**Hand-over after the visit: liquid cooling for a server processor**

The customer builds 2U rack servers with one processor in socket LGA 4677. Air no longer cools it. They need a water block without a pump, fed by the rack's coolant loop. They expect to take about 2,000 a year.

**Cooling**
- 800 W at 1.2 l/min of water with 25% glycol, never above 60 °C.
- Face on the processor no more than 30 K above the arriving coolant.
- Pressure drop 0.05 bar at most at that flow.
- Working pressure 0.8 bar; proof pressure 2.4 bar.

**What it must fit**
- Processor: package 77.5 x 56.5 mm, flat lid 72 x 49 mm, lid top 8.3 mm above the board.
- Socket: four sprung M4 studs, 102.5 x 58.5 mm apart. Each has a 7 mm shoulder 12.3 mm above the board, with 5.5 mm of thread over it. Lifted 1.5 mm, each stud pulls with 250 N, and that is the load the socket wants. Tightening is with a T30 driver at 0.9 N m.
- The face on the lid must stay flat within 0.05 mm, clamped and warm.
- Two G1/4 fittings on top, each needing an 18 mm flat, for hose 12.7 mm outside. The hoses must turn inside the 2U chassis (88.9 mm outside).
- Memory modules leave 135 x 85 mm round the socket.
- Mass on the socket: 550 g at most, without fittings and hoses.

**Service**
- Technicians have bent socket contacts by placing processors by hand. Processor and block must go in and come out as one.
- It must not be possible to mount the processor the wrong way round.
- Nothing may drop into the server when the block is undone.
- Hoses leave toward the front in some servers and the rear in others. One version must serve both.

**Marking**
- A logo on top, at least 12 mm square.
- A lasting, high-contrast serial mark on both long sides, at least 15 x 12 mm.

## Design

**What the numbers ask for**

At 1.2 l/min the coolant takes up about 80 W per kelvin, so 800 W warms it by 10 K. To stay within 60 °C it must arrive at 50 °C or less. Of the 30 K allowed, 20 K remain for the fins and the copper. The clamp load is 4 x 250 = 1,000 N. It must come from the socket's springs and not from the driver.

**1. A copper plate under a plastic body**

Only the face on the processor needs to conduct. A copper body fails on mass: the space above the plate, 118.5 x 75.5 x 20 mm, weighs 0.8 kg in copper even when half hollow. Aluminium is light enough, but wetted in one loop with copper it corrodes. So the body is black acetal, 118.5 x 75.5 x 23.5 mm, over a nickel-plated copper plate of 91 x 71 x 3.5 mm.

**2. Cold coolant to the middle first**

Flow from one end of the fins to the other is simpler. But the middle of the processor, where the heat is densest, then gets coolant that is already about 5 K warmer. I feed the middle and let the coolant run both ways.

- The middle port fills an inlet chamber of 14 x 36 mm.
- Four nozzles narrow to throats of 1 x 6.5 mm. Through 26 mm², 20 ml/s makes 0.8 m/s.
- The nozzles open into one slit, 4 x 38.8 mm, that crosses all 49 gaps, so the outermost gaps are fed too.
- A gallery of 67 x 47 mm round the fins collects the coolant and leads it to the second port, 25.5 mm from the first.

The half that leaves the far end returns along both sides of the fins, through about 20 mm² each. Its way is longer, so the halves won't share quite equally.

**3. Fins of 0.4 mm with gaps of 0.4 mm**

There are 50 fins, 4 mm high and 58 mm long, with about 0.024 m² of wetted surface. With a film coefficient of about 4,700 W/m²K and a fin efficiency of 0.77, the film costs 800 / (4,700 x 0.024 x 0.77) = 9 K. The 3.7 mm of copper below costs about 3 K. With the coolant's 10 K that makes 22 K.

Fins and gaps of 0.8 mm would halve both surface and coefficient. The film alone would then cost about 30 K, which is the whole allowance.

**4. Keeping supply apart from return**

Coolant that passes over the fin tips does no work. The distributor's deck therefore lies on the tips, pressed there by an O-ring round the inlet chamber. This ring also parts supply from return. Its gland is 1.85 mm high for a 2.5 mm cord, a squeeze of 26%.

The outer ring has a 2 mm cord in a groove 1.5 mm deep, squeezed 25%. The plate bottoms in its recess, so the depth of the groove sets the squeeze, not the screws' torque. The plate screws sit outside this ring, so they need no seals.

At proof pressure the plate is pushed off with 0.24 MPa x 75.2 x 55.2 mm = 1,000 N. Twelve plate screws and two insert screws share it, about 70 N each.

**5. A clamp load that the driver can't change**

At 0.9 N m an M4 thread pulls with about 0.9 / (0.2 x 0.004) = 1,125 N. A plain nut could put several times the wanted load on the socket. So each nut has a sleeve 8.5 mm long that bottoms on the stud's shoulder once the stud has risen 1.5 mm. The springs then set 250 N. Under the nut's flange, 9 mm across over a 6.1 mm hole, that is 250 / 34.4 = 7.3 MPa on the acetal.

Each sleeve's end is rolled out to 7.2 mm under the 6.1 mm neck, so an undone nut stays in the block. It can rise 5 mm, enough to leave its stud's thread.

**6. The processor travels with the block**

A moulded carrier holds the processor under the plate. Four latches catch 0.6 mm under the package, and four hooks grip ledges at the ends of the housing.

- Two keys enter the package's notches. A reversed package stands on them and can't reach the latches.
- Two more keys land on the socket's posts if the carrier is reversed. They hold that end about 6 mm high, where its nuts miss their studs.
- The ledges and stud holes are the same at both ends, so the block can sit on the carrier either way round. That serves front and rear hoses.

**7. Marks that also do work**

Black acetal takes a laser mark with little contrast. An anodised aluminium insert in each long side gives a face of 19.2 x 14 mm. Its screw runs on through the housing into the cold plate, and halves the 32 mm between the plate screws beside it. The logo is a 15 mm foil badge in a recess.

**How each piece is made at 2,000 a year**

- **Housing:** milled from stress-relieved acetal plate, underside first. It is too thick to mould without sinks and voids. Milling asks for round inside corners.
- **Cold plate:** milled, skived, ground and nickel plated. Sawing 49 slots ten times as deep as wide is slow. The fins stand on a 0.2 mm plinth, so that the sealing land can be milled after skiving.
- **Distributor:** moulded in PPS with 40% glass, which keeps its size in hot glycol. The nozzles draw along one axis.
- **Carrier:** moulded in PC-ABS, with openings at the barbs so that the tool needs no slides.
- **Nuts:** cold headed in C10C steel, drilled, tapped and black zinc plated.
- **Side inserts:** milled from 6061 bar and anodised.
- **Badge:** cut from self-adhesive polycarbonate foil.
- **Bought:** EPDM O-rings, stainless M3 screws, fittings, collars and hoses.

**Order of assembly**

1. Put the nuts into their wells and roll out their rims from below.
2. Turn the housing over. Lay in the inner ring, the distributor and the outer ring.
3. Lower the cold plate and tighten its twelve screws crosswise.
4. Turn it back. Fit the inserts, their screws and the badge.
5. Fit the fittings and hoses, and test for leaks on the bench.
6. Clip the processor into the carrier, paste it and snap the carrier on.
7. Lower everything over the studs and tighten the nuts crosswise.

**Check against the brief**

| Target | Verdict |
|---|---|
| 30 K above arriving coolant | about 22 K by calculation, with heat and flow spread evenly; the hot middle is to be worked out and tested |
| 0.05 bar at 1.2 l/min | estimated 0.02 bar; to be tested |
| 0.8 bar working, 2.4 bar proof | to be tested, warm as well |
| 1,000 N on the socket | met at nominal sizes, where the sleeves bottom at 1.5 mm of lift; the spread with tolerances, heat and creep is to be worked out and tested |
| Flat within 0.05 mm, warm | to be tested |
| G1/4 fittings on 18 mm flats | met: the ports are 25.5 mm apart, and the nearest recess begins 18.75 mm from a port's centre |
| Lid, studs and T30 driver | met: the 91 x 71 mm plate covers the 72 x 49 mm lid, and the nuts stand 102.5 x 58.5 mm apart with T30 recesses |
| 135 x 85 mm | met by the block: 121 x 76.5 mm over the carrier. The hoses cross above the modules, the lower one about 37 mm above the board; to be checked |
| 2U chassis | to be checked: the return hose peaks 80.3 mm above the board's underside, which leaves 8.6 mm for floor, standoffs and lid |
| 550 g | met: 485 g |
| In and out as one, right way round, nothing loose | met by shape: the latches catch 0.6 mm, a reversed carrier keeps two nuts over 1 mm off their studs, and 7.2 mm rims can't pass 6.1 mm necks |
| Front or rear hoses | met: the block also fits the carrier turned by 180° |
| Logo and serial marks | room for both is met: 15 x 15 mm and 19.2 x 14 mm; the marks themselves are still to be drawn |

**Weak spots**

- **Warm housing.** Acetal grows and creeps. I estimate that the inner gland opens by up to 0.26 mm, which leaves 16% squeeze, and about 4% with every size at its low limit. That is why this ring has the thicker cord. But 4% is too little to count on, so this stays open: before release the rebate must get shallower or the tolerances closer.
- **Contact face.** It may bow hollow by up to 0.065 mm when warm. It is ground 0.03 mm convex against that, which should leave about 0.035 mm.
- **Return hose.** Its tightest bend has a radius of 18 mm and must be tested for kinking. A second elbow would cure this and lower the hose.
- **Nuts.** Their rims are rolled for good, so a damaged nut can't simply be changed.

design.py (build123d, millimetres) builds the pieces and their assembly, and ends with product, the parts list, where each made piece names the folder of its shop programs. Its other words: bodies: what moves as one, the first standing still; joins: how the copies of a body hold; joints: a tree, each at 0 in the pose drawn; after: joints that move first; holds_by: the pair that keeps a setting, or hand, or load; stops: copies that meet at the end of a range; order: each copy with the way it comes from, and how far; show: about six seconds of the product at work; stands: false if it is held, hung or bolted down; mounted: what a wall, door or bench holds; set: formed after fitting; comes_out: pulls right out; prop: only held or worked on; part_of: the larger machine; yearly: how many are made in a year; spec: the ratings, loads, sizes and flows of such a product; tools: tool points with their payload.

FILE: design.py
"""Water block for a server processor in socket LGA 4677, with top ports, on its mainboard."""
from build123d import *


# Housing. Heights of the block and the carrier count from the contact face.
LENGTH, WIDTH, HEIGHT, CORNER_R, EDGE, PLAY = 118.5, 75.5, 23.5, 5, 0.4, 0.1
STEP_Z, STEP_R = 20.5, 2.5  # corner steps
STUD_X, STUD_Y = 51.25, 29.25  # socket LGA 4677, studs 102.5 x 58.5 apart
WELL_W, WELL_L, WELL_Y = 9.5, 13, 27.75  # oblong nut wells
WELL_Z, NECK_D = 14, 6.1  # their floor, and the neck that keeps a nut captive
BORE_D, BORE_Z, FUNNEL = 7.7, 11, 1  # bores under the necks, which centre the block on the studs
SLOT_X, LEDGE_X, LEDGE_Z, SLOT_Z = 56.5, 58, 4, 10  # end ledges for the carrier's hooks
LUG_Y, LUG_W = 27.75, 3.5  # lugs that locate the hooks
LUG_R = 1.1  # round roots
PORT_D, PORT_PITCH, PORT_DEPTH, OUTLET_X = 13.157, 1.337, 8, 25.5  # G1/4, ISO 228
POCKET_L, POCKET_Y, POCKET_Z, POCKET_R, INSERT_PLAY, INSERT_EDGE = 19.5, 27, 6, 2.5, 0.15, 0.3  # seats of the side inserts
SHELF_Y, SHELF_Z = 34.5, 8  # a shelf in each seat keeps 3 of acetal over the seal groove
BADGE, BADGE_X, BADGE_R, BADGE_T, BADGE_PLAY = 15, -26.5, 2, 0.5, 0.25

# Cold plate and coolant path
PLATE_L, PLATE_W, PLATE_T, PLATE_R, PLATE_EDGE, PLATE_PLAY = 91, 71, 3.5, 5, 0.3, 0.25
FIN, FIN_PITCH, FIN_H, FIN_L, FINS = 0.4, 0.8, 4, 58, 50
PLINTH_H, PLINTH_RIM = 0.2, 0.5  # under the fins; the sealing land round it is milled after skiving
CROWN = 0.03  # the contact face is ground convex by this over the lid, against its bow under load and heat; drawn flat
GALLERY_L, GALLERY_W, GALLERY_R = 67, 47, 6  # return gallery
INLET_L, INLET_W, INLET_R, OUTLET_L = 14, 36, 4, 19.5  # chambers
LAND, CORD, GROOVE_W, GROOVE_H = 1.5, 2, 2.6, 1.5  # outer seal, squeezed 25%
INNER_CORD, REBATE_W, REBATE_H = 2.5, 3.2, 1.6  # inner seal, squeezed 26%; it presses the deck on the fins
DECK_L, DECK_W, DECK_T, SPIGOT_H, DRAFT, DECK_PLAY = 52, 43, 2, 2.5, 1, 0.25  # distributor
LIP_H, LIP_T = 0.5, 1  # a lip on its spigot finds the inlet chamber before the ring is squeezed
NOZZLES, NOZZLE_PITCH, SLIT_W, SLIT_H, SLIT_R = 4, 8.4, 4, 1, 0.5
THROAT, WAIST, MOUTH = (1, 6.5, 0.4), (5, 6.9, 1.6), (11, 7.3, 2.5)  # a nozzle's sections

# Screws and nuts
SCREW_D, SCREW_PITCH, SCREW_HOLE, SCREW_SUNK, TAP_DRILL = 3, 0.5, 3.4, 0.2, 2.5  # M3
SCREW_L, SCREW_HEAD, THREAD_L, DRILL_L = 10, 6.72, 8.5, 10.5  # plate screws, ISO 10642
SCREW_X, SCREW_Y, SIDE_SCREWS_X, END_SCREWS_Y = 41, 31, (16, 35), 12
INSERT_SCREW_L, INSERT_HEAD, INSERT_CONE = 20, 5.5, 6.3  # ISO 7046; they reach 3 into the cold plate
NUT_D, NUT_H, RIBS, RIB_H, RIB_DEPTH = 8, 5.5, 24, 3, 0.2
NUT_THREAD, NUT_PITCH = 4, 0.7  # M4 of the socket's studs
SEAT_D, SEAT_H, SLEEVE_D = 9, 1.5, 5.6  # the flange holds the block, the sleeve bottoms on the stud
RIM_D, RIM_T, ENTRY_D, ENTRY_L = 7.2, 0.5, 4.6, 0.8  # the sleeve's end is rolled out under the neck
DRIVE_A, DRIVE_B, DRIVE_H = 5.7, 4.15, 2.5  # six-lobe T30, ISO 10664

# Processor carrier; pin 1 lies at the corner +x, -y
CARRIER_W, CARRIER_T, RAIL_Y, TONGUE_W, CARRIER_PLAY = 76.5, 2, 34, 32, 0.2
HOOK_Y, HOOK_W, HOOK_T, HOOK_Z, LEG_Z, BARB, HOOK_PLAY = 31.9, 3.2, 1.5, 9.7, 0.5, 0.9, 0.3
GRIP_W, GRIP_H, GRIP_T, GRIP_WALL, SKIRT_W, NOTCH = 14, 3.5, 3.2, 1.2, 7, 8
RELIEF_Y, RELIEF_H = 35, 0.7  # the rails are thinner over the socket's spring channels
MARK, MARK_X, MARK_Y, MARK_Z = 2.5, 59.75, -36, 4  # post at the corner of pin 1
HUG_X, HUG_Y, LID_PLAY = 18, 9, 0.2  # from here out the frame squares the lid and is the seat for its step
TAB_W, TAB_T, TAB_BARB, TAB_NOSE, TAB_PLAY, SLOT_L, SLOT_W = 5, 1, 0.9, 1.4, 0.1, 14, 1.2  # latches
NOSE_X, NOSE_W, KEY_T, KEY_L = 61, 46.5, 2, 6  # wide tongue with two keys
PRY_Y, PRY_W, PRY_H = 12.5, 5, 1  # channel for a screwdriver

# The server's side; heights count from the mainboard
CPU_L, CPU_W, CPU_H, LID_L, LID_W, LID_H = 77.5, 56.5, 5, 72, 49, 3.5  # LGA 4677 package
BRIM_L, BRIM_W, BRIM_DROP = 75.5, 53, 2.3  # the step round its lid
CPU_KEY_X, CPU_KEY_W, CPU_KEY_DEPTH = 24, 3, 1.5  # its two notches, toward the end of pin 1
BOARD_L, BOARD_W, BOARD_T, SOCKET_H, BOLSTER_T, POST_Y, POST_H = 168, 134, 1.6, 3.3, 1.3, 21.5, 9
NEST_T, NEST_H, NEST_L = 2, 5.5, 12  # corner walls that bring the package true to the contacts
STUD_D, STUD_H, STUD_L = 7, 12.3, 5.5  # a stud's shoulder at rest, and the thread above it
STUD_LIFT = 1.5  # stroke of the load springs, at whose end each stud pulls with 250 N
WIRE_D, WIRE_Y, WIRE_Z, LOOP_X, CHANNEL_X = 2.4, 37.5, 3.8, 10.5, 44  # the load springs

# Fittings and hoses
HOSE_D, HOSE_BORE, COLLAR_D, COLLAR_L, COLLAR_FLATS = 12.7, 7.6, 17.5, 16, 16.5
ELBOW_D, ELBOW_Z, ELBOW_REACH, ELBOW_FLATS, FLANGE_H = 11.5, 11.5, 10, 17, 2.5
ELBOW_TURN, HOSE_TURN = 106, 144
FITTING_BORE, FITTING_THREAD, UNION_D, UNION_L = 6.2, 5, 15, 5
FACE_RING, FACE_CORD, FACE_GROOVE = 13, 1.5, 1.15

FIELD_W = (FINS - 1) * FIN_PITCH + FIN
SLIT_L = FIELD_W - 2 * FIN
ROOT_Z = PLATE_T + PLINTH_H
FIN_Z = ROOT_Z + FIN_H
SEAT_Z = FIN_Z + DECK_T + DECK_PLAY
CHAMBER_Z = HEIGHT - PORT_DEPTH
INSERT_H, SKIRT_H = STEP_Z - SHELF_Z, SHELF_Z - POCKET_Z - PLAY
BASE_Z = BOARD_T + SOCKET_H + CPU_H
TOP_Z = BASE_Z + HEIGHT
SHOULDER = STUD_H + STUD_LIFT
SLEEVE_L = SOCKET_H + CPU_H + WELL_Z - SHOULDER  # so long that a nut lifts its stud by the springs' stroke before it bottoms
NUT_FLOAT = BORE_Z - (WELL_Z - SLEEVE_L + RIM_T)  # more than its thread engages
HOOK_X, BARB_Z = LEDGE_X + CARRIER_PLAY, LEDGE_Z + HOOK_PLAY
WINDOW_X, WINDOW_Y, CATCH_Z = CPU_L / 2 + LID_PLAY + PLAY, CPU_W / 2 + LID_PLAY + PLAY, -CPU_H - TAB_PLAY
TAB_Z = CATCH_Z - TAB_NOSE
SIDES = (-1, 1)
CORNERS = [(sx, sy) for sx in SIDES for sy in SIDES]
STUDS = [(sx * STUD_X, sy * STUD_Y) for sx, sy in CORNERS]
PORTS = [(0, 0), (OUTLET_X, 0)]
INSERT_SCREWS = [(0, sy * SCREW_Y) for sy in SIDES]
PLATE_SCREWS = [(sx * x, sy * y) for x, y in [*((x, SCREW_Y) for x in SIDE_SCREWS_X), (SCREW_X, END_SCREWS_Y)] for sx, sy in CORNERS]
ON_FLOOR = (Align.CENTER, Align.CENTER, Align.MIN)


def level(z):
    return Plane.XY.offset(z)


def grown(length, width, radius, by):
    """Sizes of a rounded rectangle that lies so far outside another."""
    return length + 2 * by, width + 2 * by, radius + by


def insert_seat(y):
    """Sizes of a pocket about a side wall that reaches in to y."""
    return POCKET_L, WIDTH - 2 * y, POCKET_R


def top_outline():
    """The top face: the body less the corner steps and the insert pockets."""
    step_x, step_y = STUD_X - WELL_W / 2, WELL_Y - WELL_L / 2
    with BuildSketch() as top:
        Rectangle(LENGTH, 2 * step_y)
        Rectangle(2 * step_x, WIDTH)
        fillet([v for v in top.vertices() if abs(v.X) < STUD_X and abs(v.Y) < STUD_Y], WELL_W / 2)
        fillet([v for v in top.vertices() if abs(v.X) > LEDGE_X or abs(v.Y) > HOOK_Y], STEP_R)
        with Locations([(0, sy * WIDTH / 2) for sy in SIDES]):
            RectangleRounded(*insert_seat(POCKET_Y), mode=Mode.SUBTRACT)
    return top.sketch


def ledge_outline():
    """The foot of the body: set back at both ends, but for four lugs."""
    with BuildSketch() as foot:
        Rectangle(2 * LEDGE_X, WIDTH)
        with Locations([(0, sy * LUG_Y) for sy in SIDES]):
            Rectangle(LENGTH, LUG_W)
        fillet([v for v in foot.vertices() if abs(v.X) < LEDGE_X + PLAY and abs(v.Y) < HOOK_Y], LUG_R)
        RectangleRounded(LENGTH, WIDTH, CORNER_R, mode=Mode.INTERSECT)
    return foot.sketch


def make_housing():
    with BuildPart() as housing:
        extrude(ledge_outline(), LEDGE_Z)
        with BuildSketch(level(LEDGE_Z)):
            RectangleRounded(LENGTH, WIDTH, CORNER_R)
        extrude(amount=STEP_Z - LEDGE_Z)
        with Locations([(sx * (SLOT_X + CORNER_R), 0, LEDGE_Z) for sx in SIDES]):
            Box(2 * CORNER_R, WIDTH, SLOT_Z - LEDGE_Z, align=ON_FLOOR, mode=Mode.SUBTRACT)
        with BuildSketch(level(STEP_Z)):
            add(top_outline())
        extrude(amount=HEIGHT - STEP_Z)
        chamfer(housing.edges().group_by(Axis.Z)[-1], EDGE)
        for y, z in ((POCKET_Y, SHELF_Z), (SHELF_Y, POCKET_Z)):
            with BuildSketch(level(z)):
                with Locations([(0, sy * WIDTH / 2) for sy in SIDES]):
                    RectangleRounded(*insert_seat(y))
            extrude(amount=STEP_Z - z, mode=Mode.SUBTRACT)
        with BuildSketch(level(WELL_Z)):
            with Locations([(sx * STUD_X, sy * WELL_Y) for sx, sy in CORNERS]):
                SlotOverall(WELL_L, WELL_W, rotation=90)
        extrude(amount=STEP_Z - WELL_Z, mode=Mode.SUBTRACT)
        with BuildSketch(level(HEIGHT)):
            with Locations((BADGE_X, 0)):
                RectangleRounded(*grown(BADGE, BADGE, BADGE_R, BADGE_PLAY))
        extrude(amount=-BADGE_T, mode=Mode.SUBTRACT)

        # Recess for the plate, seal groove, gallery and chambers
        with BuildSketch():
            RectangleRounded(*grown(PLATE_L, PLATE_W, PLATE_R, PLATE_PLAY))
        extrude(amount=PLATE_T, mode=Mode.SUBTRACT)
        with BuildSketch():
            RectangleRounded(*grown(GALLERY_L, GALLERY_W, GALLERY_R, LAND + GROOVE_W))
            RectangleRounded(*grown(GALLERY_L, GALLERY_W, GALLERY_R, LAND), mode=Mode.SUBTRACT)
        extrude(amount=PLATE_T + GROOVE_H, mode=Mode.SUBTRACT)
        with BuildSketch():
            RectangleRounded(GALLERY_L, GALLERY_W, GALLERY_R)
        extrude(amount=SEAT_Z, mode=Mode.SUBTRACT)
        with BuildSketch():
            RectangleRounded(*grown(INLET_L, INLET_W, INLET_R, REBATE_W))
        extrude(amount=SEAT_Z + REBATE_H, mode=Mode.SUBTRACT)
        with BuildSketch():
            RectangleRounded(INLET_L, INLET_W, INLET_R)
            with Locations(((GALLERY_L - OUTLET_L) / 2, 0)):
                RectangleRounded(OUTLET_L, GALLERY_W, GALLERY_R)
        extrude(amount=CHAMBER_Z, mode=Mode.SUBTRACT)

        with Locations([(x, y, HEIGHT) for x, y in PORTS]):
            Hole(PORT_D / 2, PORT_DEPTH)
        with Locations([Location(place, (180, 0, 0)) for place in STUDS]):
            Hole(NECK_D / 2)
            CounterSinkHole(BORE_D / 2, BORE_D / 2 + FUNNEL, BORE_Z, counter_sink_angle=90)
        with Locations(INSERT_SCREWS):
            Hole(SCREW_HOLE / 2)
        with Locations(PLATE_SCREWS):
            Cylinder(SCREW_D / 2, PLATE_T + THREAD_L, align=ON_FLOOR, mode=Mode.SUBTRACT)
            Cylinder(TAP_DRILL / 2, PLATE_T + DRILL_L, align=ON_FLOOR, mode=Mode.SUBTRACT)
    return housing.part


def make_cold_plate():
    with BuildPart() as plate:
        with BuildSketch():
            RectangleRounded(PLATE_L, PLATE_W, PLATE_R)
        extrude(amount=PLATE_T)
        chamfer(plate.edges().group_by(Axis.Z)[0], PLATE_EDGE)
        with Locations([Location((x, y), (180, 0, 0)) for x, y in PLATE_SCREWS]):
            CounterSinkHole(SCREW_HOLE / 2, SCREW_HEAD / 2 + SCREW_SUNK, counter_sink_angle=90)
        with Locations(INSERT_SCREWS):
            Hole(SCREW_D / 2)
        with BuildSketch(level(PLATE_T)):
            Rectangle(FIN_L + 2 * PLINTH_RIM, FIELD_W + 2 * PLINTH_RIM)
        extrude(amount=PLINTH_H)
        with BuildSketch(level(ROOT_Z)):
            with GridLocations(0, FIN_PITCH, 1, FINS):
                Rectangle(FIN_L, FIN)
        extrude(amount=FIN_H)
    return plate.part


def make_distributor():
    """A deck that lies on the fin tips, with four bell-mouthed nozzles over one slit."""
    top = DECK_T + SPIGOT_H
    with BuildPart() as distributor:
        with BuildSketch():
            RectangleRounded(DECK_L, DECK_W, LAND)
        extrude(amount=DECK_T, taper=DRAFT)
        with BuildSketch(level(DECK_T)):
            RectangleRounded(*grown(INLET_L, INLET_W, INLET_R, -DECK_PLAY))
        extrude(amount=SPIGOT_H + LIP_H, taper=DRAFT)
        fillet(distributor.faces().filter_by(Plane.XY).sort_by(Axis.Z)[1].inner_wires()[0].edges(), 0.5)
        with BuildSketch(level(top + LIP_H)):
            RectangleRounded(*grown(INLET_L, INLET_W, INLET_R, -DECK_PLAY - LIP_T))
        extrude(amount=-LIP_H, taper=DRAFT, mode=Mode.SUBTRACT)
        with BuildSketch():
            RectangleRounded(SLIT_W, SLIT_L, SLIT_R)
        extrude(amount=SLIT_H, taper=DRAFT, mode=Mode.SUBTRACT)
        for n in range(NOZZLES):
            for z, section in ((SLIT_H, THROAT), ((SLIT_H + top) / 2, WAIST), (top, MOUTH)):
                with BuildSketch(level(z)):
                    with Locations((0, (n - (NOZZLES - 1) / 2) * NOZZLE_PITCH)):
                        RectangleRounded(*section)
            loft(mode=Mode.SUBTRACT)
    return distributor.part


def make_side_insert():
    """Built about its screw, with its open face toward +y. It stands on the shelf."""
    with BuildPart() as insert:
        for y, height in ((POCKET_Y, INSERT_H), (SHELF_Y, -SKIRT_H)):
            with BuildSketch() as plan:
                with Locations((0, WIDTH / 2 - SCREW_Y)):
                    Rectangle(POCKET_L - 2 * INSERT_PLAY, WIDTH / 2 - y - INSERT_PLAY, align=(Align.CENTER, Align.MAX))
                fillet(plan.vertices().group_by(Axis.Y)[0], POCKET_R)
            extrude(amount=height)
        chamfer(insert.edges().group_by(Axis.Z)[-1], INSERT_EDGE)
        with Locations((0, 0, INSERT_H)):
            CounterSinkHole(SCREW_HOLE / 2, INSERT_CONE / 2, counter_sink_angle=90)
    return insert.part


def drive_outline():
    with BuildSketch() as drive:
        Circle(DRIVE_A / 2)
        with PolarLocations(DRIVE_B / 2 + 1, 6):
            Circle(1, mode=Mode.SUBTRACT)
        fillet(drive.vertices(), 0.4)
    return drive.sketch


def rib_outline():
    with BuildSketch() as ribs:
        Circle(NUT_D / 2)
        with PolarLocations(NUT_D / 2 + PLAY, RIBS):
            Circle(RIB_DEPTH + PLAY, mode=Mode.SUBTRACT)
    return ribs.sketch


def make_nut():
    """Captive: its sleeve slides in the housing's neck, between the flange above and the rolled rim below."""
    with BuildPart() as nut:
        Cylinder(NUT_D / 2, NUT_H - RIB_H, align=ON_FLOOR)
        Cylinder(SEAT_D / 2, SEAT_H, align=ON_FLOOR)
        with Locations((0, 0, -SLEEVE_L)):
            Cylinder(SLEEVE_D / 2, SLEEVE_L, align=ON_FLOOR)
            Cylinder(RIM_D / 2, RIM_T, align=ON_FLOOR)
        with BuildSketch(level(NUT_H)):
            add(rib_outline())
        extrude(amount=-RIB_H)
        with BuildSketch(level(NUT_H)):
            add(drive_outline())
        extrude(amount=-DRIVE_H, mode=Mode.SUBTRACT)
        # Thread, and a plain entry with a cone that finds the stud
        with Locations(Location((0, 0, -SLEEVE_L), (180, 0, 0))):
            Hole(ENTRY_D / 2, ENTRY_L)
        with Locations(Location((0, 0, ENTRY_L - SLEEVE_L), (180, 0, 0))):
            CounterSinkHole(NUT_THREAD / 2, ENTRY_D / 2, counter_sink_angle=118)
    return nut.part


def make_badge():
    with BuildPart() as badge:
        with BuildSketch():
            RectangleRounded(BADGE, BADGE, BADGE_R)
        extrude(amount=BADGE_T)
    return badge.part


def carrier_outline():
    """The frame. Its window fits the lid at the four corners, and opens to the package's edge at the latches."""
    with BuildSketch() as frame:
        Polygon((0, 0), (LEDGE_X, 0), (LEDGE_X, TONGUE_W / 2), (STUD_X + 1, TONGUE_W / 2), (STUD_X - 5, NOSE_W / 2),
                (STUD_X - 5, RAIL_Y - 2), (STUD_X - 3, RAIL_Y), (STUD_X + 5, RAIL_Y), (HOOK_X, RAIL_Y + 2),
                (HOOK_X + HOOK_T, RAIL_Y + 2), (HOOK_X + HOOK_T, CARRIER_W / 2), (0, CARRIER_W / 2), align=None)
        with Locations((LOOP_X, CARRIER_W / 2)):
            Rectangle(NOTCH, NOTCH - 1, mode=Mode.SUBTRACT)
        mirror(about=Plane.XZ)
        mirror(about=Plane.YZ)
        Rectangle(NOSE_X, NOSE_W, align=(Align.MIN, Align.CENTER))
        Rectangle(LENGTH / 2, GRIP_W, align=(Align.MAX, Align.CENTER))
        Rectangle(LID_L + 2 * LID_PLAY, LID_W + 2 * LID_PLAY, mode=Mode.SUBTRACT)
        Rectangle(2 * WINDOW_X, 2 * HUG_Y, mode=Mode.SUBTRACT)
        Rectangle(2 * HUG_X, 2 * WINDOW_Y, mode=Mode.SUBTRACT)
        with Locations((STUD_X + 2, -TONGUE_W / 2)):  # arrow toward pin 1
            RegularPolygon(3, 3, rotation=-45, mode=Mode.SUBTRACT)
        fillet([v for v in frame.vertices() if abs(v.X) < LEDGE_X - PLAY or v.X > NOSE_X - PLAY], 0.6)
        # Slots that let the latches spring
        with GridLocations(0, 2 * (WINDOW_Y + TAB_T) + SLOT_W, 1, 2):
            SlotOverall(SLOT_L, SLOT_W, mode=Mode.SUBTRACT)
        with GridLocations(2 * (WINDOW_X + TAB_T) + SLOT_W, 0, 2, 1):
            SlotOverall(SLOT_L, SLOT_W, rotation=90, mode=Mode.SUBTRACT)
    return frame.sketch


def carrier_reliefs():
    """Hollows in the frame's underside."""
    with BuildPart() as reliefs:
        with BuildSketch(level(-CARRIER_T)):  # room over the spring channels
            with GridLocations(0, CARRIER_W, 1, 2):
                Rectangle(2 * CHANNEL_X + 2, CARRIER_W - 2 * RELIEF_Y)
        extrude(amount=RELIEF_H, taper=3 * DRAFT)
        with BuildSketch(level(-CARRIER_T)):
            with Locations((1 - LID_L / 2, PRY_Y)):
                Rectangle(LEDGE_X - LID_L / 2 + 2, PRY_W, align=(Align.MAX, Align.CENTER))
        extrude(amount=PRY_H, taper=3 * DRAFT)
    return reliefs.part


def carrier_catches():
    """A quarter of the hooks and latches, mirrored twice."""
    near, far, lean = HOOK_Y - HOOK_W / 2, HOOK_Y + HOOK_W / 2, 0.1
    with BuildPart() as catches:
        # Corner hook: a slanted leg, a pointed blade, and a barb over the ledge
        with BuildSketch(Plane.YZ.offset(HOOK_X - BARB)):
            Polygon((RAIL_Y + 2, -CARRIER_T), (CARRIER_W / 2, -CARRIER_T), (CARRIER_W / 2, 0), (far, 2.5),
                    (far - lean, HOOK_Z - 2.5), (HOOK_Y + 0.4, HOOK_Z), (HOOK_Y - 0.4, HOOK_Z),
                    (near + lean, HOOK_Z - 2.5), (near, LEG_Z), align=None)
        extrude(amount=BARB + HOOK_T)
        with BuildSketch(Plane.XZ):
            Polygon((HOOK_X, -CARRIER_T), (HOOK_X + HOOK_T, -CARRIER_T), (HOOK_X + HOOK_T - lean, HOOK_Z), (HOOK_X + 0.3, HOOK_Z),
                    (HOOK_X - BARB, LEDGE_Z + 2), (HOOK_X - BARB, BARB_Z), (HOOK_X - lean / 2, BARB_Z), align=None)
        extrude(amount=-CARRIER_W, mode=Mode.INTERSECT)
        # Latches that catch under the processor
        for plane, edge, way in ((Plane.XZ, WINDOW_X, -1), (Plane.YZ, WINDOW_Y, 1)):
            with BuildSketch(plane):
                Polygon((edge + TAB_T, -CARRIER_T), (edge, -CARRIER_T), (edge - lean / 2, CATCH_Z), (edge - TAB_BARB, CATCH_Z),
                        (edge - TAB_BARB, CATCH_Z - 0.2), (edge + lean, TAB_Z), (edge + TAB_T - lean, TAB_Z), align=None)
            extrude(amount=way * TAB_W / 2)
        mirror(about=Plane.XZ)
        mirror(about=Plane.YZ)
    return catches.part

def make_carrier():
    """Keyed to the package and to the socket. The block may sit on it either way round, to suit the hoses."""
    under = level(-CARRIER_T)
    with BuildPart() as carrier:
        with BuildSketch(under):
            add(carrier_outline())
        extrude(amount=CARRIER_T)
        draft(carrier.faces().filter_by(Plane.XY, reverse=True), under, DRAFT)
        add(carrier_catches())
        add(carrier_reliefs(), mode=Mode.SUBTRACT)
        # Keys in the package's notches: turned round, it stands on them and can't reach the latches
        with BuildSketch(under):
            with Locations([(CPU_KEY_X, sy * (CPU_W / 2 - CPU_KEY_DEPTH + 2 * LID_PLAY + KEY_T / 2)) for sy in SIDES]):
                Rectangle(KEY_T, KEY_T)
        extrude(amount=TAB_Z + CARRIER_T, taper=DRAFT)
        with BuildSketch(under):
            # Keys that land on the socket's posts if the carrier is turned round, so high that no nut reaches its stud
            with Locations([(NOSE_X - 0.5, sy * POST_Y) for sy in SIDES]):
                Rectangle(KEY_L, KEY_T, align=(Align.MAX, Align.CENTER))
            # Finger tab, and the skirt beside it
            with Locations((-LENGTH / 2, 0)):
                Rectangle(GRIP_T, GRIP_W, align=(Align.MIN, Align.CENTER))
            with Locations((CARRIER_T - LEDGE_X, -TONGUE_W / 2)):
                Rectangle(CARRIER_T, SKIRT_W, align=(Align.CENTER, Align.MIN))
        extrude(amount=-GRIP_H, taper=DRAFT)
        with BuildSketch():  # hollow in the finger tab
            with Locations((-LENGTH / 2, 0)):
                Rectangle(GRIP_T, GRIP_W - 2 * GRIP_WALL)
        extrude(amount=GRIP_WALL - GRIP_H - CARRIER_T, taper=DRAFT, mode=Mode.SUBTRACT)
        with BuildSketch(under):  # post at the corner of pin 1
            with Locations((MARK_X, MARK_Y)):
                Rectangle(MARK, MARK)
        extrude(amount=CARRIER_T + MARK_Z, taper=DRAFT)
    return carrier.part


def make_seal(length, width, radius, cord):
    """An O-ring as it lies in its groove."""
    with BuildSketch() as path:
        RectangleRounded(length, width, radius)
    with BuildPart() as seal:
        with BuildSketch(Plane.XZ):
            with Locations((length / 2, 0)):
                Circle(cord / 2)
        sweep(path=path.wire())
    return seal.part


def make_round_ring(bore, cord):
    with BuildPart() as ring:
        Torus((bore + cord) / 2, cord / 2)
    return ring.part


def make_screw(length, head, cone, cross):
    """Countersunk M3, with a cross recess or a hexagon socket."""
    with BuildPart() as screw:
        with BuildSketch(Plane.XZ):
            Polygon((0, 0), (0, -length), (SCREW_D / 2, -length), (SCREW_D / 2, (SCREW_D - cone) / 2), (cone / 2, 0), align=None)
            Rectangle(head, 2 * length, mode=Mode.INTERSECT)
        revolve(axis=Axis.Z)
        with BuildSketch():
            if cross:
                Rectangle(3.2, 0.7)
                Rectangle(0.7, 3.2)
            else:
                RegularPolygon(1, 6, major_radius=False)
        extrude(amount=-1.1, mode=Mode.SUBTRACT)
    return screw.part


def make_fitting(elbow):
    """G1/4 compression fitting, straight or with an elbow toward +x."""
    end = Plane((ELBOW_REACH, 0, ELBOW_Z), (0, 1, 0), (1, 0, 0)) if elbow else level(FLANGE_H)
    barb, bore = HOSE_BORE / 2, FITTING_BORE / 2
    with BuildPart() as fitting:
        with BuildSketch():
            if elbow:
                RegularPolygon(ELBOW_FLATS / 2, 6, major_radius=False, rotation=30)
            else:
                Circle(COLLAR_D / 2)
        extrude(amount=FLANGE_H)
        Cylinder(PORT_D / 2, FITTING_THREAD, align=(Align.CENTER, Align.CENTER, Align.MAX))
        with BuildSketch():
            Circle(FACE_RING / 2 + FACE_CORD + 0.1)
            Circle(FACE_RING / 2 - 0.3, mode=Mode.SUBTRACT)
        extrude(amount=FACE_GROOVE, mode=Mode.SUBTRACT)
        with BuildSketch(Plane(end.origin, end.x_dir, -end.y_dir)):  # thread and barb
            Polygon((bore, 0), (UNION_D / 2, 0), (UNION_D / 2, UNION_L), (barb, UNION_L), (barb, UNION_L + 5),
                    (barb + 0.4, UNION_L + 5), (barb - 0.2, UNION_L + 9), (bore, UNION_L + 9), align=None)
        revolve(axis=Axis(end.origin, end.z_dir))
        if not elbow:
            Hole(bore)
            return fitting.part
        for radius, foot, mode in ((ELBOW_D / 2, FLANGE_H, Mode.ADD), (bore, -FITTING_THREAD, Mode.SUBTRACT)):
            with BuildPart(mode=mode):
                with Locations((0, 0, ELBOW_Z)):
                    Sphere(radius)
                    Cylinder(radius, ELBOW_Z - foot, align=(Align.CENTER, Align.CENTER, Align.MAX))
                    Cylinder(radius, ELBOW_REACH, rotation=(0, 90, 0), align=ON_FLOOR)
    return fitting.part


def make_collar():
    with BuildPart() as collar:
        with BuildSketch(Plane.XZ):
            Polygon((UNION_D / 2, 0), (COLLAR_D / 2 - 0.5, 0), (COLLAR_D / 2, 0.5), (COLLAR_D / 2, 9), (7.3, COLLAR_L),
                    (HOSE_D / 2 - 0.2, COLLAR_L), (HOSE_D / 2 - 0.2, 9), (UNION_D / 2, 7), align=None)
        revolve(axis=Axis.Z)
        with GridLocations(0, COLLAR_FLATS + 2, 1, 2):
            Box(COLLAR_D, 2, COLLAR_L, align=ON_FLOOR, mode=Mode.SUBTRACT)
    return collar.part


def make_hose(lead, bends, run):
    """Leaves its barb along +z and curves toward +x through bends of (radius, angle)."""
    with BuildPart() as hose:
        with BuildLine(Plane.XZ) as path:
            last = Line((0, 0), (0, lead))
            for radius, angle in bends:
                last = JernArc(last @ 1, last % 1, radius, -angle)
            PolarLine(last @ 1, run, direction=last % 1)
        with BuildSketch():
            Circle(HOSE_D / 2)
            Circle(HOSE_BORE / 2, mode=Mode.SUBTRACT)
        sweep(path=path.wire())
    return hose.part


def make_mainboard():
    # A bare piece of the server's board, without its parts
    with BuildPart() as board:
        Box(BOARD_L, BOARD_W, BOARD_T, align=ON_FLOOR)
    return board.part


def make_load_spring(side):
    """The server's torsion wire along one side of the socket. Its two cranked ends pull the studs down."""
    y, stud_y, end = side * WIRE_Y, side * STUD_Y, -LEDGE_X - 0.5
    with BuildPart() as spring:
        with BuildLine(level(WIRE_Z)) as path:
            FilletPolyline((STUD_X, stud_y), (STUD_X, y), (end, y), (end, stud_y), (-STUD_X, stud_y), radius=3)
        with BuildSketch(Plane.XZ.offset(-stud_y)):
            with Locations((STUD_X, WIRE_Z)):
                Circle(WIRE_D / 2)
        sweep(path=path.wire())
        with Locations([(sx * LOOP_X, y, WIRE_Z + 1) for sx in SIDES]):
            Torus(2.4, 0.8, rotation=(90, 0, 0))
    return spring.part


def make_socket():
    # The server's socket and bolster plate as one piece. Its studs ride on the load springs;
    # they are drawn fast at the end of their stroke, where the bottomed nuts hold them
    with BuildPart() as socket:
        with BuildSketch():
            Rectangle(CPU_L + 2 * NEST_T, CPU_W + 2 * NEST_T)
            Rectangle(CPU_L + 2 * PLAY, CPU_W + 2 * PLAY, mode=Mode.SUBTRACT)
        extrude(amount=NEST_H)
        chamfer(socket.faces().sort_by(Axis.Z)[-1].inner_wires()[0].edges(), FUNNEL)
        Box(CPU_L - 2 * NEST_L, CARRIER_W, NEST_H, align=ON_FLOOR, mode=Mode.SUBTRACT)
        Box(LENGTH, CPU_W - 2 * NEST_L, NEST_H, align=ON_FLOOR, mode=Mode.SUBTRACT)
        with Locations(STUDS):
            Cylinder(STUD_D / 2, SHOULDER, align=ON_FLOOR)
        chamfer(socket.edges().group_by(Axis.Z)[-1], FUNNEL / 2)
        with Locations(STUDS):
            Cylinder(NUT_THREAD / 2, SHOULDER + STUD_L, align=ON_FLOOR)
        chamfer(socket.edges().group_by(Axis.Z)[-1], FUNNEL / 2)
        with BuildSketch():
            RectangleRounded(LENGTH, CARRIER_W + 3, 3)
        extrude(amount=BOLSTER_T)
        Box(BRIM_L, BRIM_W, SOCKET_H, align=ON_FLOOR)
        # A channel over each spring, and a lower curl at both ends of it
        for height, width, reach in ((5.2, 3.8, SLOT_X - 1), (6, 4.4, CHANNEL_X)):
            with BuildSketch(Plane.YZ):
                with Locations([(sy * WIRE_Y, WIRE_Z - 0.7) for sy in SIDES]):
                    SlotOverall(height, width, rotation=90)
            extrude(amount=reach, both=True)
        with Locations([(sx * (CHANNEL_X + 1), sy * WIRE_Y, BOLSTER_T) for sx, sy in CORNERS]):
            Box(2, 5, 5, align=ON_FLOOR, mode=Mode.SUBTRACT)
        with Locations([(sx * LOOP_X, sy * WIRE_Y, BOLSTER_T) for sx, sy in CORNERS]):
            Box(7, 2, 5, align=ON_FLOOR, mode=Mode.SUBTRACT)
        with Locations([(-LEDGE_X - 0.7, sy * POST_Y) for sy in SIDES]):  # key posts; the far end has none
            Box(1, 6, POST_H, align=ON_FLOOR)
        add([make_load_spring(side) for side in SIDES], mode=Mode.SUBTRACT)
    return socket.part


def make_processor():
    with BuildPart() as processor:
        with BuildSketch():
            Rectangle(CPU_L, CPU_W)
            with Locations([(CPU_KEY_X, sy * CPU_W / 2) for sy in SIDES]):
                Rectangle(CPU_KEY_W, 2 * CPU_KEY_DEPTH, mode=Mode.SUBTRACT)
        extrude(amount=CPU_H - LID_H)
        for length, width, drop in ((BRIM_L, BRIM_W, BRIM_DROP), (LID_L, LID_W, 0)):
            with BuildSketch():
                RectangleRounded(length, width, 2)
            extrude(amount=CPU_H - drop)
    return processor.part


if __name__ == "__main__":
    block = Pos(0, 0, BASE_Z)
    elbow = Pos(0, 0, TOP_Z) * Rot(0, 0, ELBOW_TURN)
    inlet = elbow * Pos(ELBOW_REACH, 0, ELBOW_Z) * Rot(0, 90, 0) * Rot(0, 0, 90)
    outlet = Pos(OUTLET_X, 0, TOP_Z + FLANGE_H) * Rot(0, 0, HOSE_TURN)
    side_insert, nut, collar = make_side_insert(), make_nut(), make_collar()
    plate_screw = make_screw(SCREW_L, SCREW_HEAD, SCREW_HEAD, False)
    insert_screw = make_screw(INSERT_SCREW_L, INSERT_HEAD, INSERT_CONE, True)
    face_ring = make_round_ring(FACE_RING, FACE_CORD)
    outer_ring = make_seal(*grown(GALLERY_L, GALLERY_W, GALLERY_R, LAND + GROOVE_W / 2), CORD)
    inner_ring = make_seal(*grown(INLET_L, INLET_W, INLET_R, REBATE_W / 2), INNER_CORD)

    assembly = Compound(children=[
        block * make_housing(),  # Housing-1
        block * make_cold_plate(),  # Cold plate-1
        block * Pos(0, 0, FIN_Z) * make_distributor(),  # Distributor-1
        block * Pos(0, 0, PLATE_T + GROOVE_H / 2) * outer_ring,  # Outer O-ring-1
        block * Pos(0, 0, SEAT_Z + (REBATE_H - DECK_PLAY) / 2) * inner_ring,  # Inner O-ring-1
        *[block * Pos(x, y, SCREW_SUNK) * Rot(180, 0, 0) * plate_screw for x, y in PLATE_SCREWS],  # Plate screw
        *[block * Rot(0, 0, a) * Pos(0, SCREW_Y, SHELF_Z) * side_insert for a in (180, 0)],  # Side insert
        *[block * Pos(x, y, STEP_Z) * insert_screw for x, y in INSERT_SCREWS],  # Insert screw
        block * Pos(BADGE_X, 0, HEIGHT - BADGE_T) * make_badge(),  # Badge-1
        *[block * Pos(x, y, WELL_Z) * nut for x, y in STUDS],  # Nut
        block * make_carrier(),  # Carrier-1
        elbow * make_fitting(True),  # Elbow fitting-1
        Pos(OUTLET_X, 0, TOP_Z) * make_fitting(False),  # Straight fitting-1
        *[Pos(x, y, TOP_Z + FACE_GROOVE / 2) * face_ring for x, y in PORTS],  # Fitting O-ring
        inlet * Pos(0, 0, -0.5) * Rot(0, 0, 15) * collar,  # Collar-1
        outlet * Pos(0, 0, 0.3) * Rot(0, 0, -55) * collar,  # Collar-2
        inlet * Pos(0, 0, UNION_L) * make_hose(17, [(60, 34), (150, 14)], 15),  # Supply hose-1
        outlet * Pos(0, 0, UNION_L) * make_hose(13, [(18, 78), (110, 19.5)], 73),  # Return hose-1
        Location() * make_mainboard(),  # Mainboard-1
        Pos(0, 0, BOARD_T) * make_socket(),  # Socket-1
        Pos(0, 0, BOARD_T) * make_load_spring(-1),  # Front load spring-1
        Pos(0, 0, BOARD_T) * make_load_spring(1),  # Rear load spring-1
        Pos(0, 0, BOARD_T + SOCKET_H) * make_processor(),  # Processor-1
    ])


def copies(name, count):
    return [f"{name}-{n + 1}" for n in range(count)]


def put(names, way, travel=40):
    return {"put": names, "from": way, "travel": travel}


def thread(male, d, pitch, start, end):
    return {"male": male, "d": d, "pitch": pitch, "from": start, "to": end}


UP, DOWN = [0, 0, 1], [0, 0, -1]
OUT = list(Vector(1, 0, 0).rotate(Axis.Z, ELBOW_TURN))
BACK = [-v for v in OUT]
NUTS = copies("Nut", 4)
HOST = ["Mainboard-1", "Socket-1", "Front load spring-1", "Rear load spring-1"]
BLOCK = [name for piece, count in (
    ("Housing", 1), ("Cold plate", 1), ("Distributor", 1), ("Outer O-ring", 1), ("Inner O-ring", 1), ("Plate screw", len(PLATE_SCREWS)),
    ("Side insert", 2), ("Insert screw", 2), ("Badge", 1), ("Carrier", 1), ("Processor", 1), ("Elbow fitting", 1), ("Straight fitting", 1),
    ("Fitting O-ring", 2), ("Collar", 2), ("Supply hose", 1), ("Return hose", 1)) for name in copies(piece, count)]
UNDONE = {f"nut {n + 1}": round(NUT_FLOAT / NUT_PITCH * 360) for n in range(len(STUDS))}  # off the stud, with its rim at the neck
G14 = thread(True, PORT_D, PORT_PITCH, [0, 0, 0], [0, 0, -FITTING_THREAD])
FITTING = {"material": "brass C360", "finish": "#26272a paint"}  # plated black
RUBBER = {"material": "rubber EPDM", "finish": "black rubber"}
STEEL = {"material": "stainless steel 304", "finish": "stainless steel"}
SERVER = {"bought": "server mainboard with socket LGA 4677", "prop": True}

product = {
    "name": "Server CPU water block, 2U, LGA 4677",
    "yearly": 2000,
    "pieces": {
        "Housing": {"folder": "housing", "material": "acetal (POM)", "finish": "black plastic"},
        "Cold plate": {"folder": "cold_plate", "material": "copper", "finish": "nickel"},
        "Distributor": {"folder": "distributor", "material": "PPS-GF40", "finish": "black plastic"},
        "Side insert": {"folder": "side_insert", "material": "aluminium 6061-T6", "finish": "aluminium"},
        "Nut": {"folder": "nut", "material": "cold-heading steel C10C", "finish": "blackened steel", "set": True},  # black zinc
        "Badge": {"folder": "badge", "material": "PC", "finish": "#303236 plastic"},
        "Carrier": {"folder": "carrier", "material": "PC-ABS", "finish": "light grey plastic"},
        "Outer O-ring": {"bought": "O-ring 73 x 2 EPDM", **RUBBER},
        "Inner O-ring": {"bought": "O-ring 30 x 2.5 EPDM", **RUBBER},
        "Fitting O-ring": {"bought": "O-ring 13 x 1.5 EPDM", **RUBBER},
        "Plate screw": {"bought": "ISO10642 M3x10", **STEEL},
        "Insert screw": {"bought": "countersunk cross-recess screw ISO 7046 M3 x 20, stainless", **STEEL,
                         "threads": [thread(True, SCREW_D, SCREW_PITCH, [0, 0, -2], [0, 0, -INSERT_SCREW_L])]},
        # The elbow swivels all round on its base; it is drawn in one piece, as it is set
        "Elbow fitting": {"bought": "swivel elbow compression fitting G1/4 for hose 12.7 x 7.6", **FITTING,
                          "threads": [G14, thread(True, UNION_D, 1, [ELBOW_REACH, 0, ELBOW_Z], [ELBOW_REACH + UNION_L, 0, ELBOW_Z])]},
        "Straight fitting": {"bought": "straight compression fitting G1/4 for hose 12.7 x 7.6", **FITTING,
                             "threads": [G14, thread(True, UNION_D, 1, [0, 0, FLANGE_H], [0, 0, FLANGE_H + UNION_L])]},
        "Collar": {"bought": "compression collar M15 x 1 for hose 12.7", **FITTING,
                   "threads": [thread(False, UNION_D, 1, [0, 0, 0], [0, 0, 7])]},
        # The hoses run on to the couplings of the outside loop; they are cut short
        "Supply hose": {"bought": "EPDM coolant hose 12.7 x 7.6, supply", **RUBBER},
        "Return hose": {"bought": "EPDM coolant hose 12.7 x 7.6, return", **RUBBER},
        "Mainboard": {**SERVER, "material": "FR4", "finish": "#45484d paint"},
        "Socket": {**SERVER, "material": "stainless steel 304", "finish": "#38393c paint",
                   "threads": [thread(True, NUT_THREAD, NUT_PITCH, [x, y, SHOULDER], [x, y, SHOULDER + STUD_L]) for x, y in STUDS]},
        "Front load spring": {**SERVER, **STEEL},
        "Rear load spring": {**SERVER, **STEEL},
        "Processor": {"bought": "server processor LGA 4677, 800 W", "prop": True, "material": "copper", "finish": "nickel"},
    },
    "bodies": {"server": HOST, "block": BLOCK, **{joint: [name] for joint, name in zip(UNDONE, NUTS)}},
    "joins": [
        ["Badge-1", "Housing-1", "glue"],  # self-adhesive foil
        ["Carrier-1", "Housing-1", "snap"],
        ["Processor-1", "Carrier-1", "snap"],
        ["Cold plate-1", "Processor-1", "rests"],  # pressed on a film of thermal paste by the socket's springs
        ["Collar-1", "Supply hose-1", "clamp"],
        ["Collar-2", "Return hose-1", "clamp"],
    ],
    "joints": [
        # The nuts hold the block down in use; with them undone, a hand lifts it from the studs
        {"name": "lift", "type": "slide", "on": "server", "moves": "block", "at": [0, 0, BASE_Z], "axis": UP, "range": [0, 26],
         "comes_out": True, "after": UNDONE, "holds_by": "hand"},
        # A nut comes out of its stud's thread only: it stays captive in the block and is lifted away with it
        *[{"name": joint, "type": "screw", "on": "server", "moves": joint, "at": [x, y, BASE_Z + WELL_Z], "axis": UP, "pitch": NUT_PITCH,
           "range": [0, UNDONE[joint]], "comes_out": True} for joint, (x, y) in zip(UNDONE, STUDS)],
    ],
    "stops": [{"joint": "lift", "at": 0, "between": ["Processor-1", "Socket-1"]},
              *[{"joint": joint, "at": 0, "between": [name, "Socket-1"]} for joint, name in zip(UNDONE, NUTS)],
              *[{"joint": joint, "at": UNDONE[joint], "between": [name, "Housing-1"]} for joint, name in zip(UNDONE, NUTS)]],
    "order": [
        {"group": "carrier", "steps": [{"put": ["Carrier-1"]}, put(["Processor-1"], DOWN)]},
        {"group": "elbow", "steps": [{"put": ["Elbow fitting-1"]}, put(["Fitting O-ring-1"], DOWN)]},
        {"group": "straight", "steps": [{"put": ["Straight fitting-1"]}, put(["Fitting O-ring-2"], DOWN)]},
        {"group": "supply", "steps": [{"put": ["Supply hose-1"]}, put(["Collar-1"], BACK)]},
        {"group": "return", "steps": [{"put": ["Return hose-1"]}, put(["Collar-2"], DOWN)]},
        {"group": "block", "steps": [
            {"put": ["Housing-1"]},
            put(NUTS, UP),
            put(["Inner O-ring-1"], DOWN),
            put(["Distributor-1"], DOWN),
            put(["Outer O-ring-1"], DOWN),
            put(["Cold plate-1"], DOWN),
            put(copies("Plate screw", len(PLATE_SCREWS)), DOWN),
            put(copies("Side insert", 2), UP),
            put(copies("Insert screw", 2), UP),
            put(["Badge-1"], UP),
            put(["@elbow"], UP),
            put(["@straight"], UP),
            put(["@supply"], OUT),
            put(["@return"], UP),  # all wet joints are now made, and are tested for leaks on the bench
            put(["@carrier"], DOWN),
        ]},
        {"put": HOST},
        put(["@block"], UP),
    ],
    "show": [
        {"move": UNDONE, "seconds": 1.5},
        {"move": {"lift": NUT_FLOAT}, "seconds": 1},
        {"move": {"lift": 0}, "seconds": 1},
        {"move": {"nut 1": 0, "nut 4": 0}, "seconds": 1.25},
        {"move": {"nut 2": 0, "nut 3": 0}, "seconds": 1.25},
    ],
    "stands": False,
    "mounted": ["Mainboard-1"],
    "part_of": "2U server",
    "spec": {
        "watts": 800,
        "grams": 485,  # block, nuts and carrier
        "mates": [["Housing-1", "G1/4"], ["Housing-1", "LGA 4677"], ["Nut-1", "M4"]],
        "swap": {"pull": UP, "grip": "Housing-1", "tools": True, "undo": NUTS},
        "loop": {"of": "PG25", "lpm": 1.2, "bar": 0.8, "drop_bar": 0.05},  # the drop is a limit; it loses about 0.02
        "flows": [{"of": "PG25", "bar": 0.8, "in": [0, 0, TOP_Z], "out": [OUTLET_X, 0, TOP_Z], "bore": 6}],
        "loads": [{"in": "Housing-1", "bar": 0.8}, {"on": "Cold plate-1", "newtons": 1000, "way": UP, "at": [0, 0, BASE_Z]},
                  {"joint": "nut 1", "newton_metres": 0.9}],
    },
}
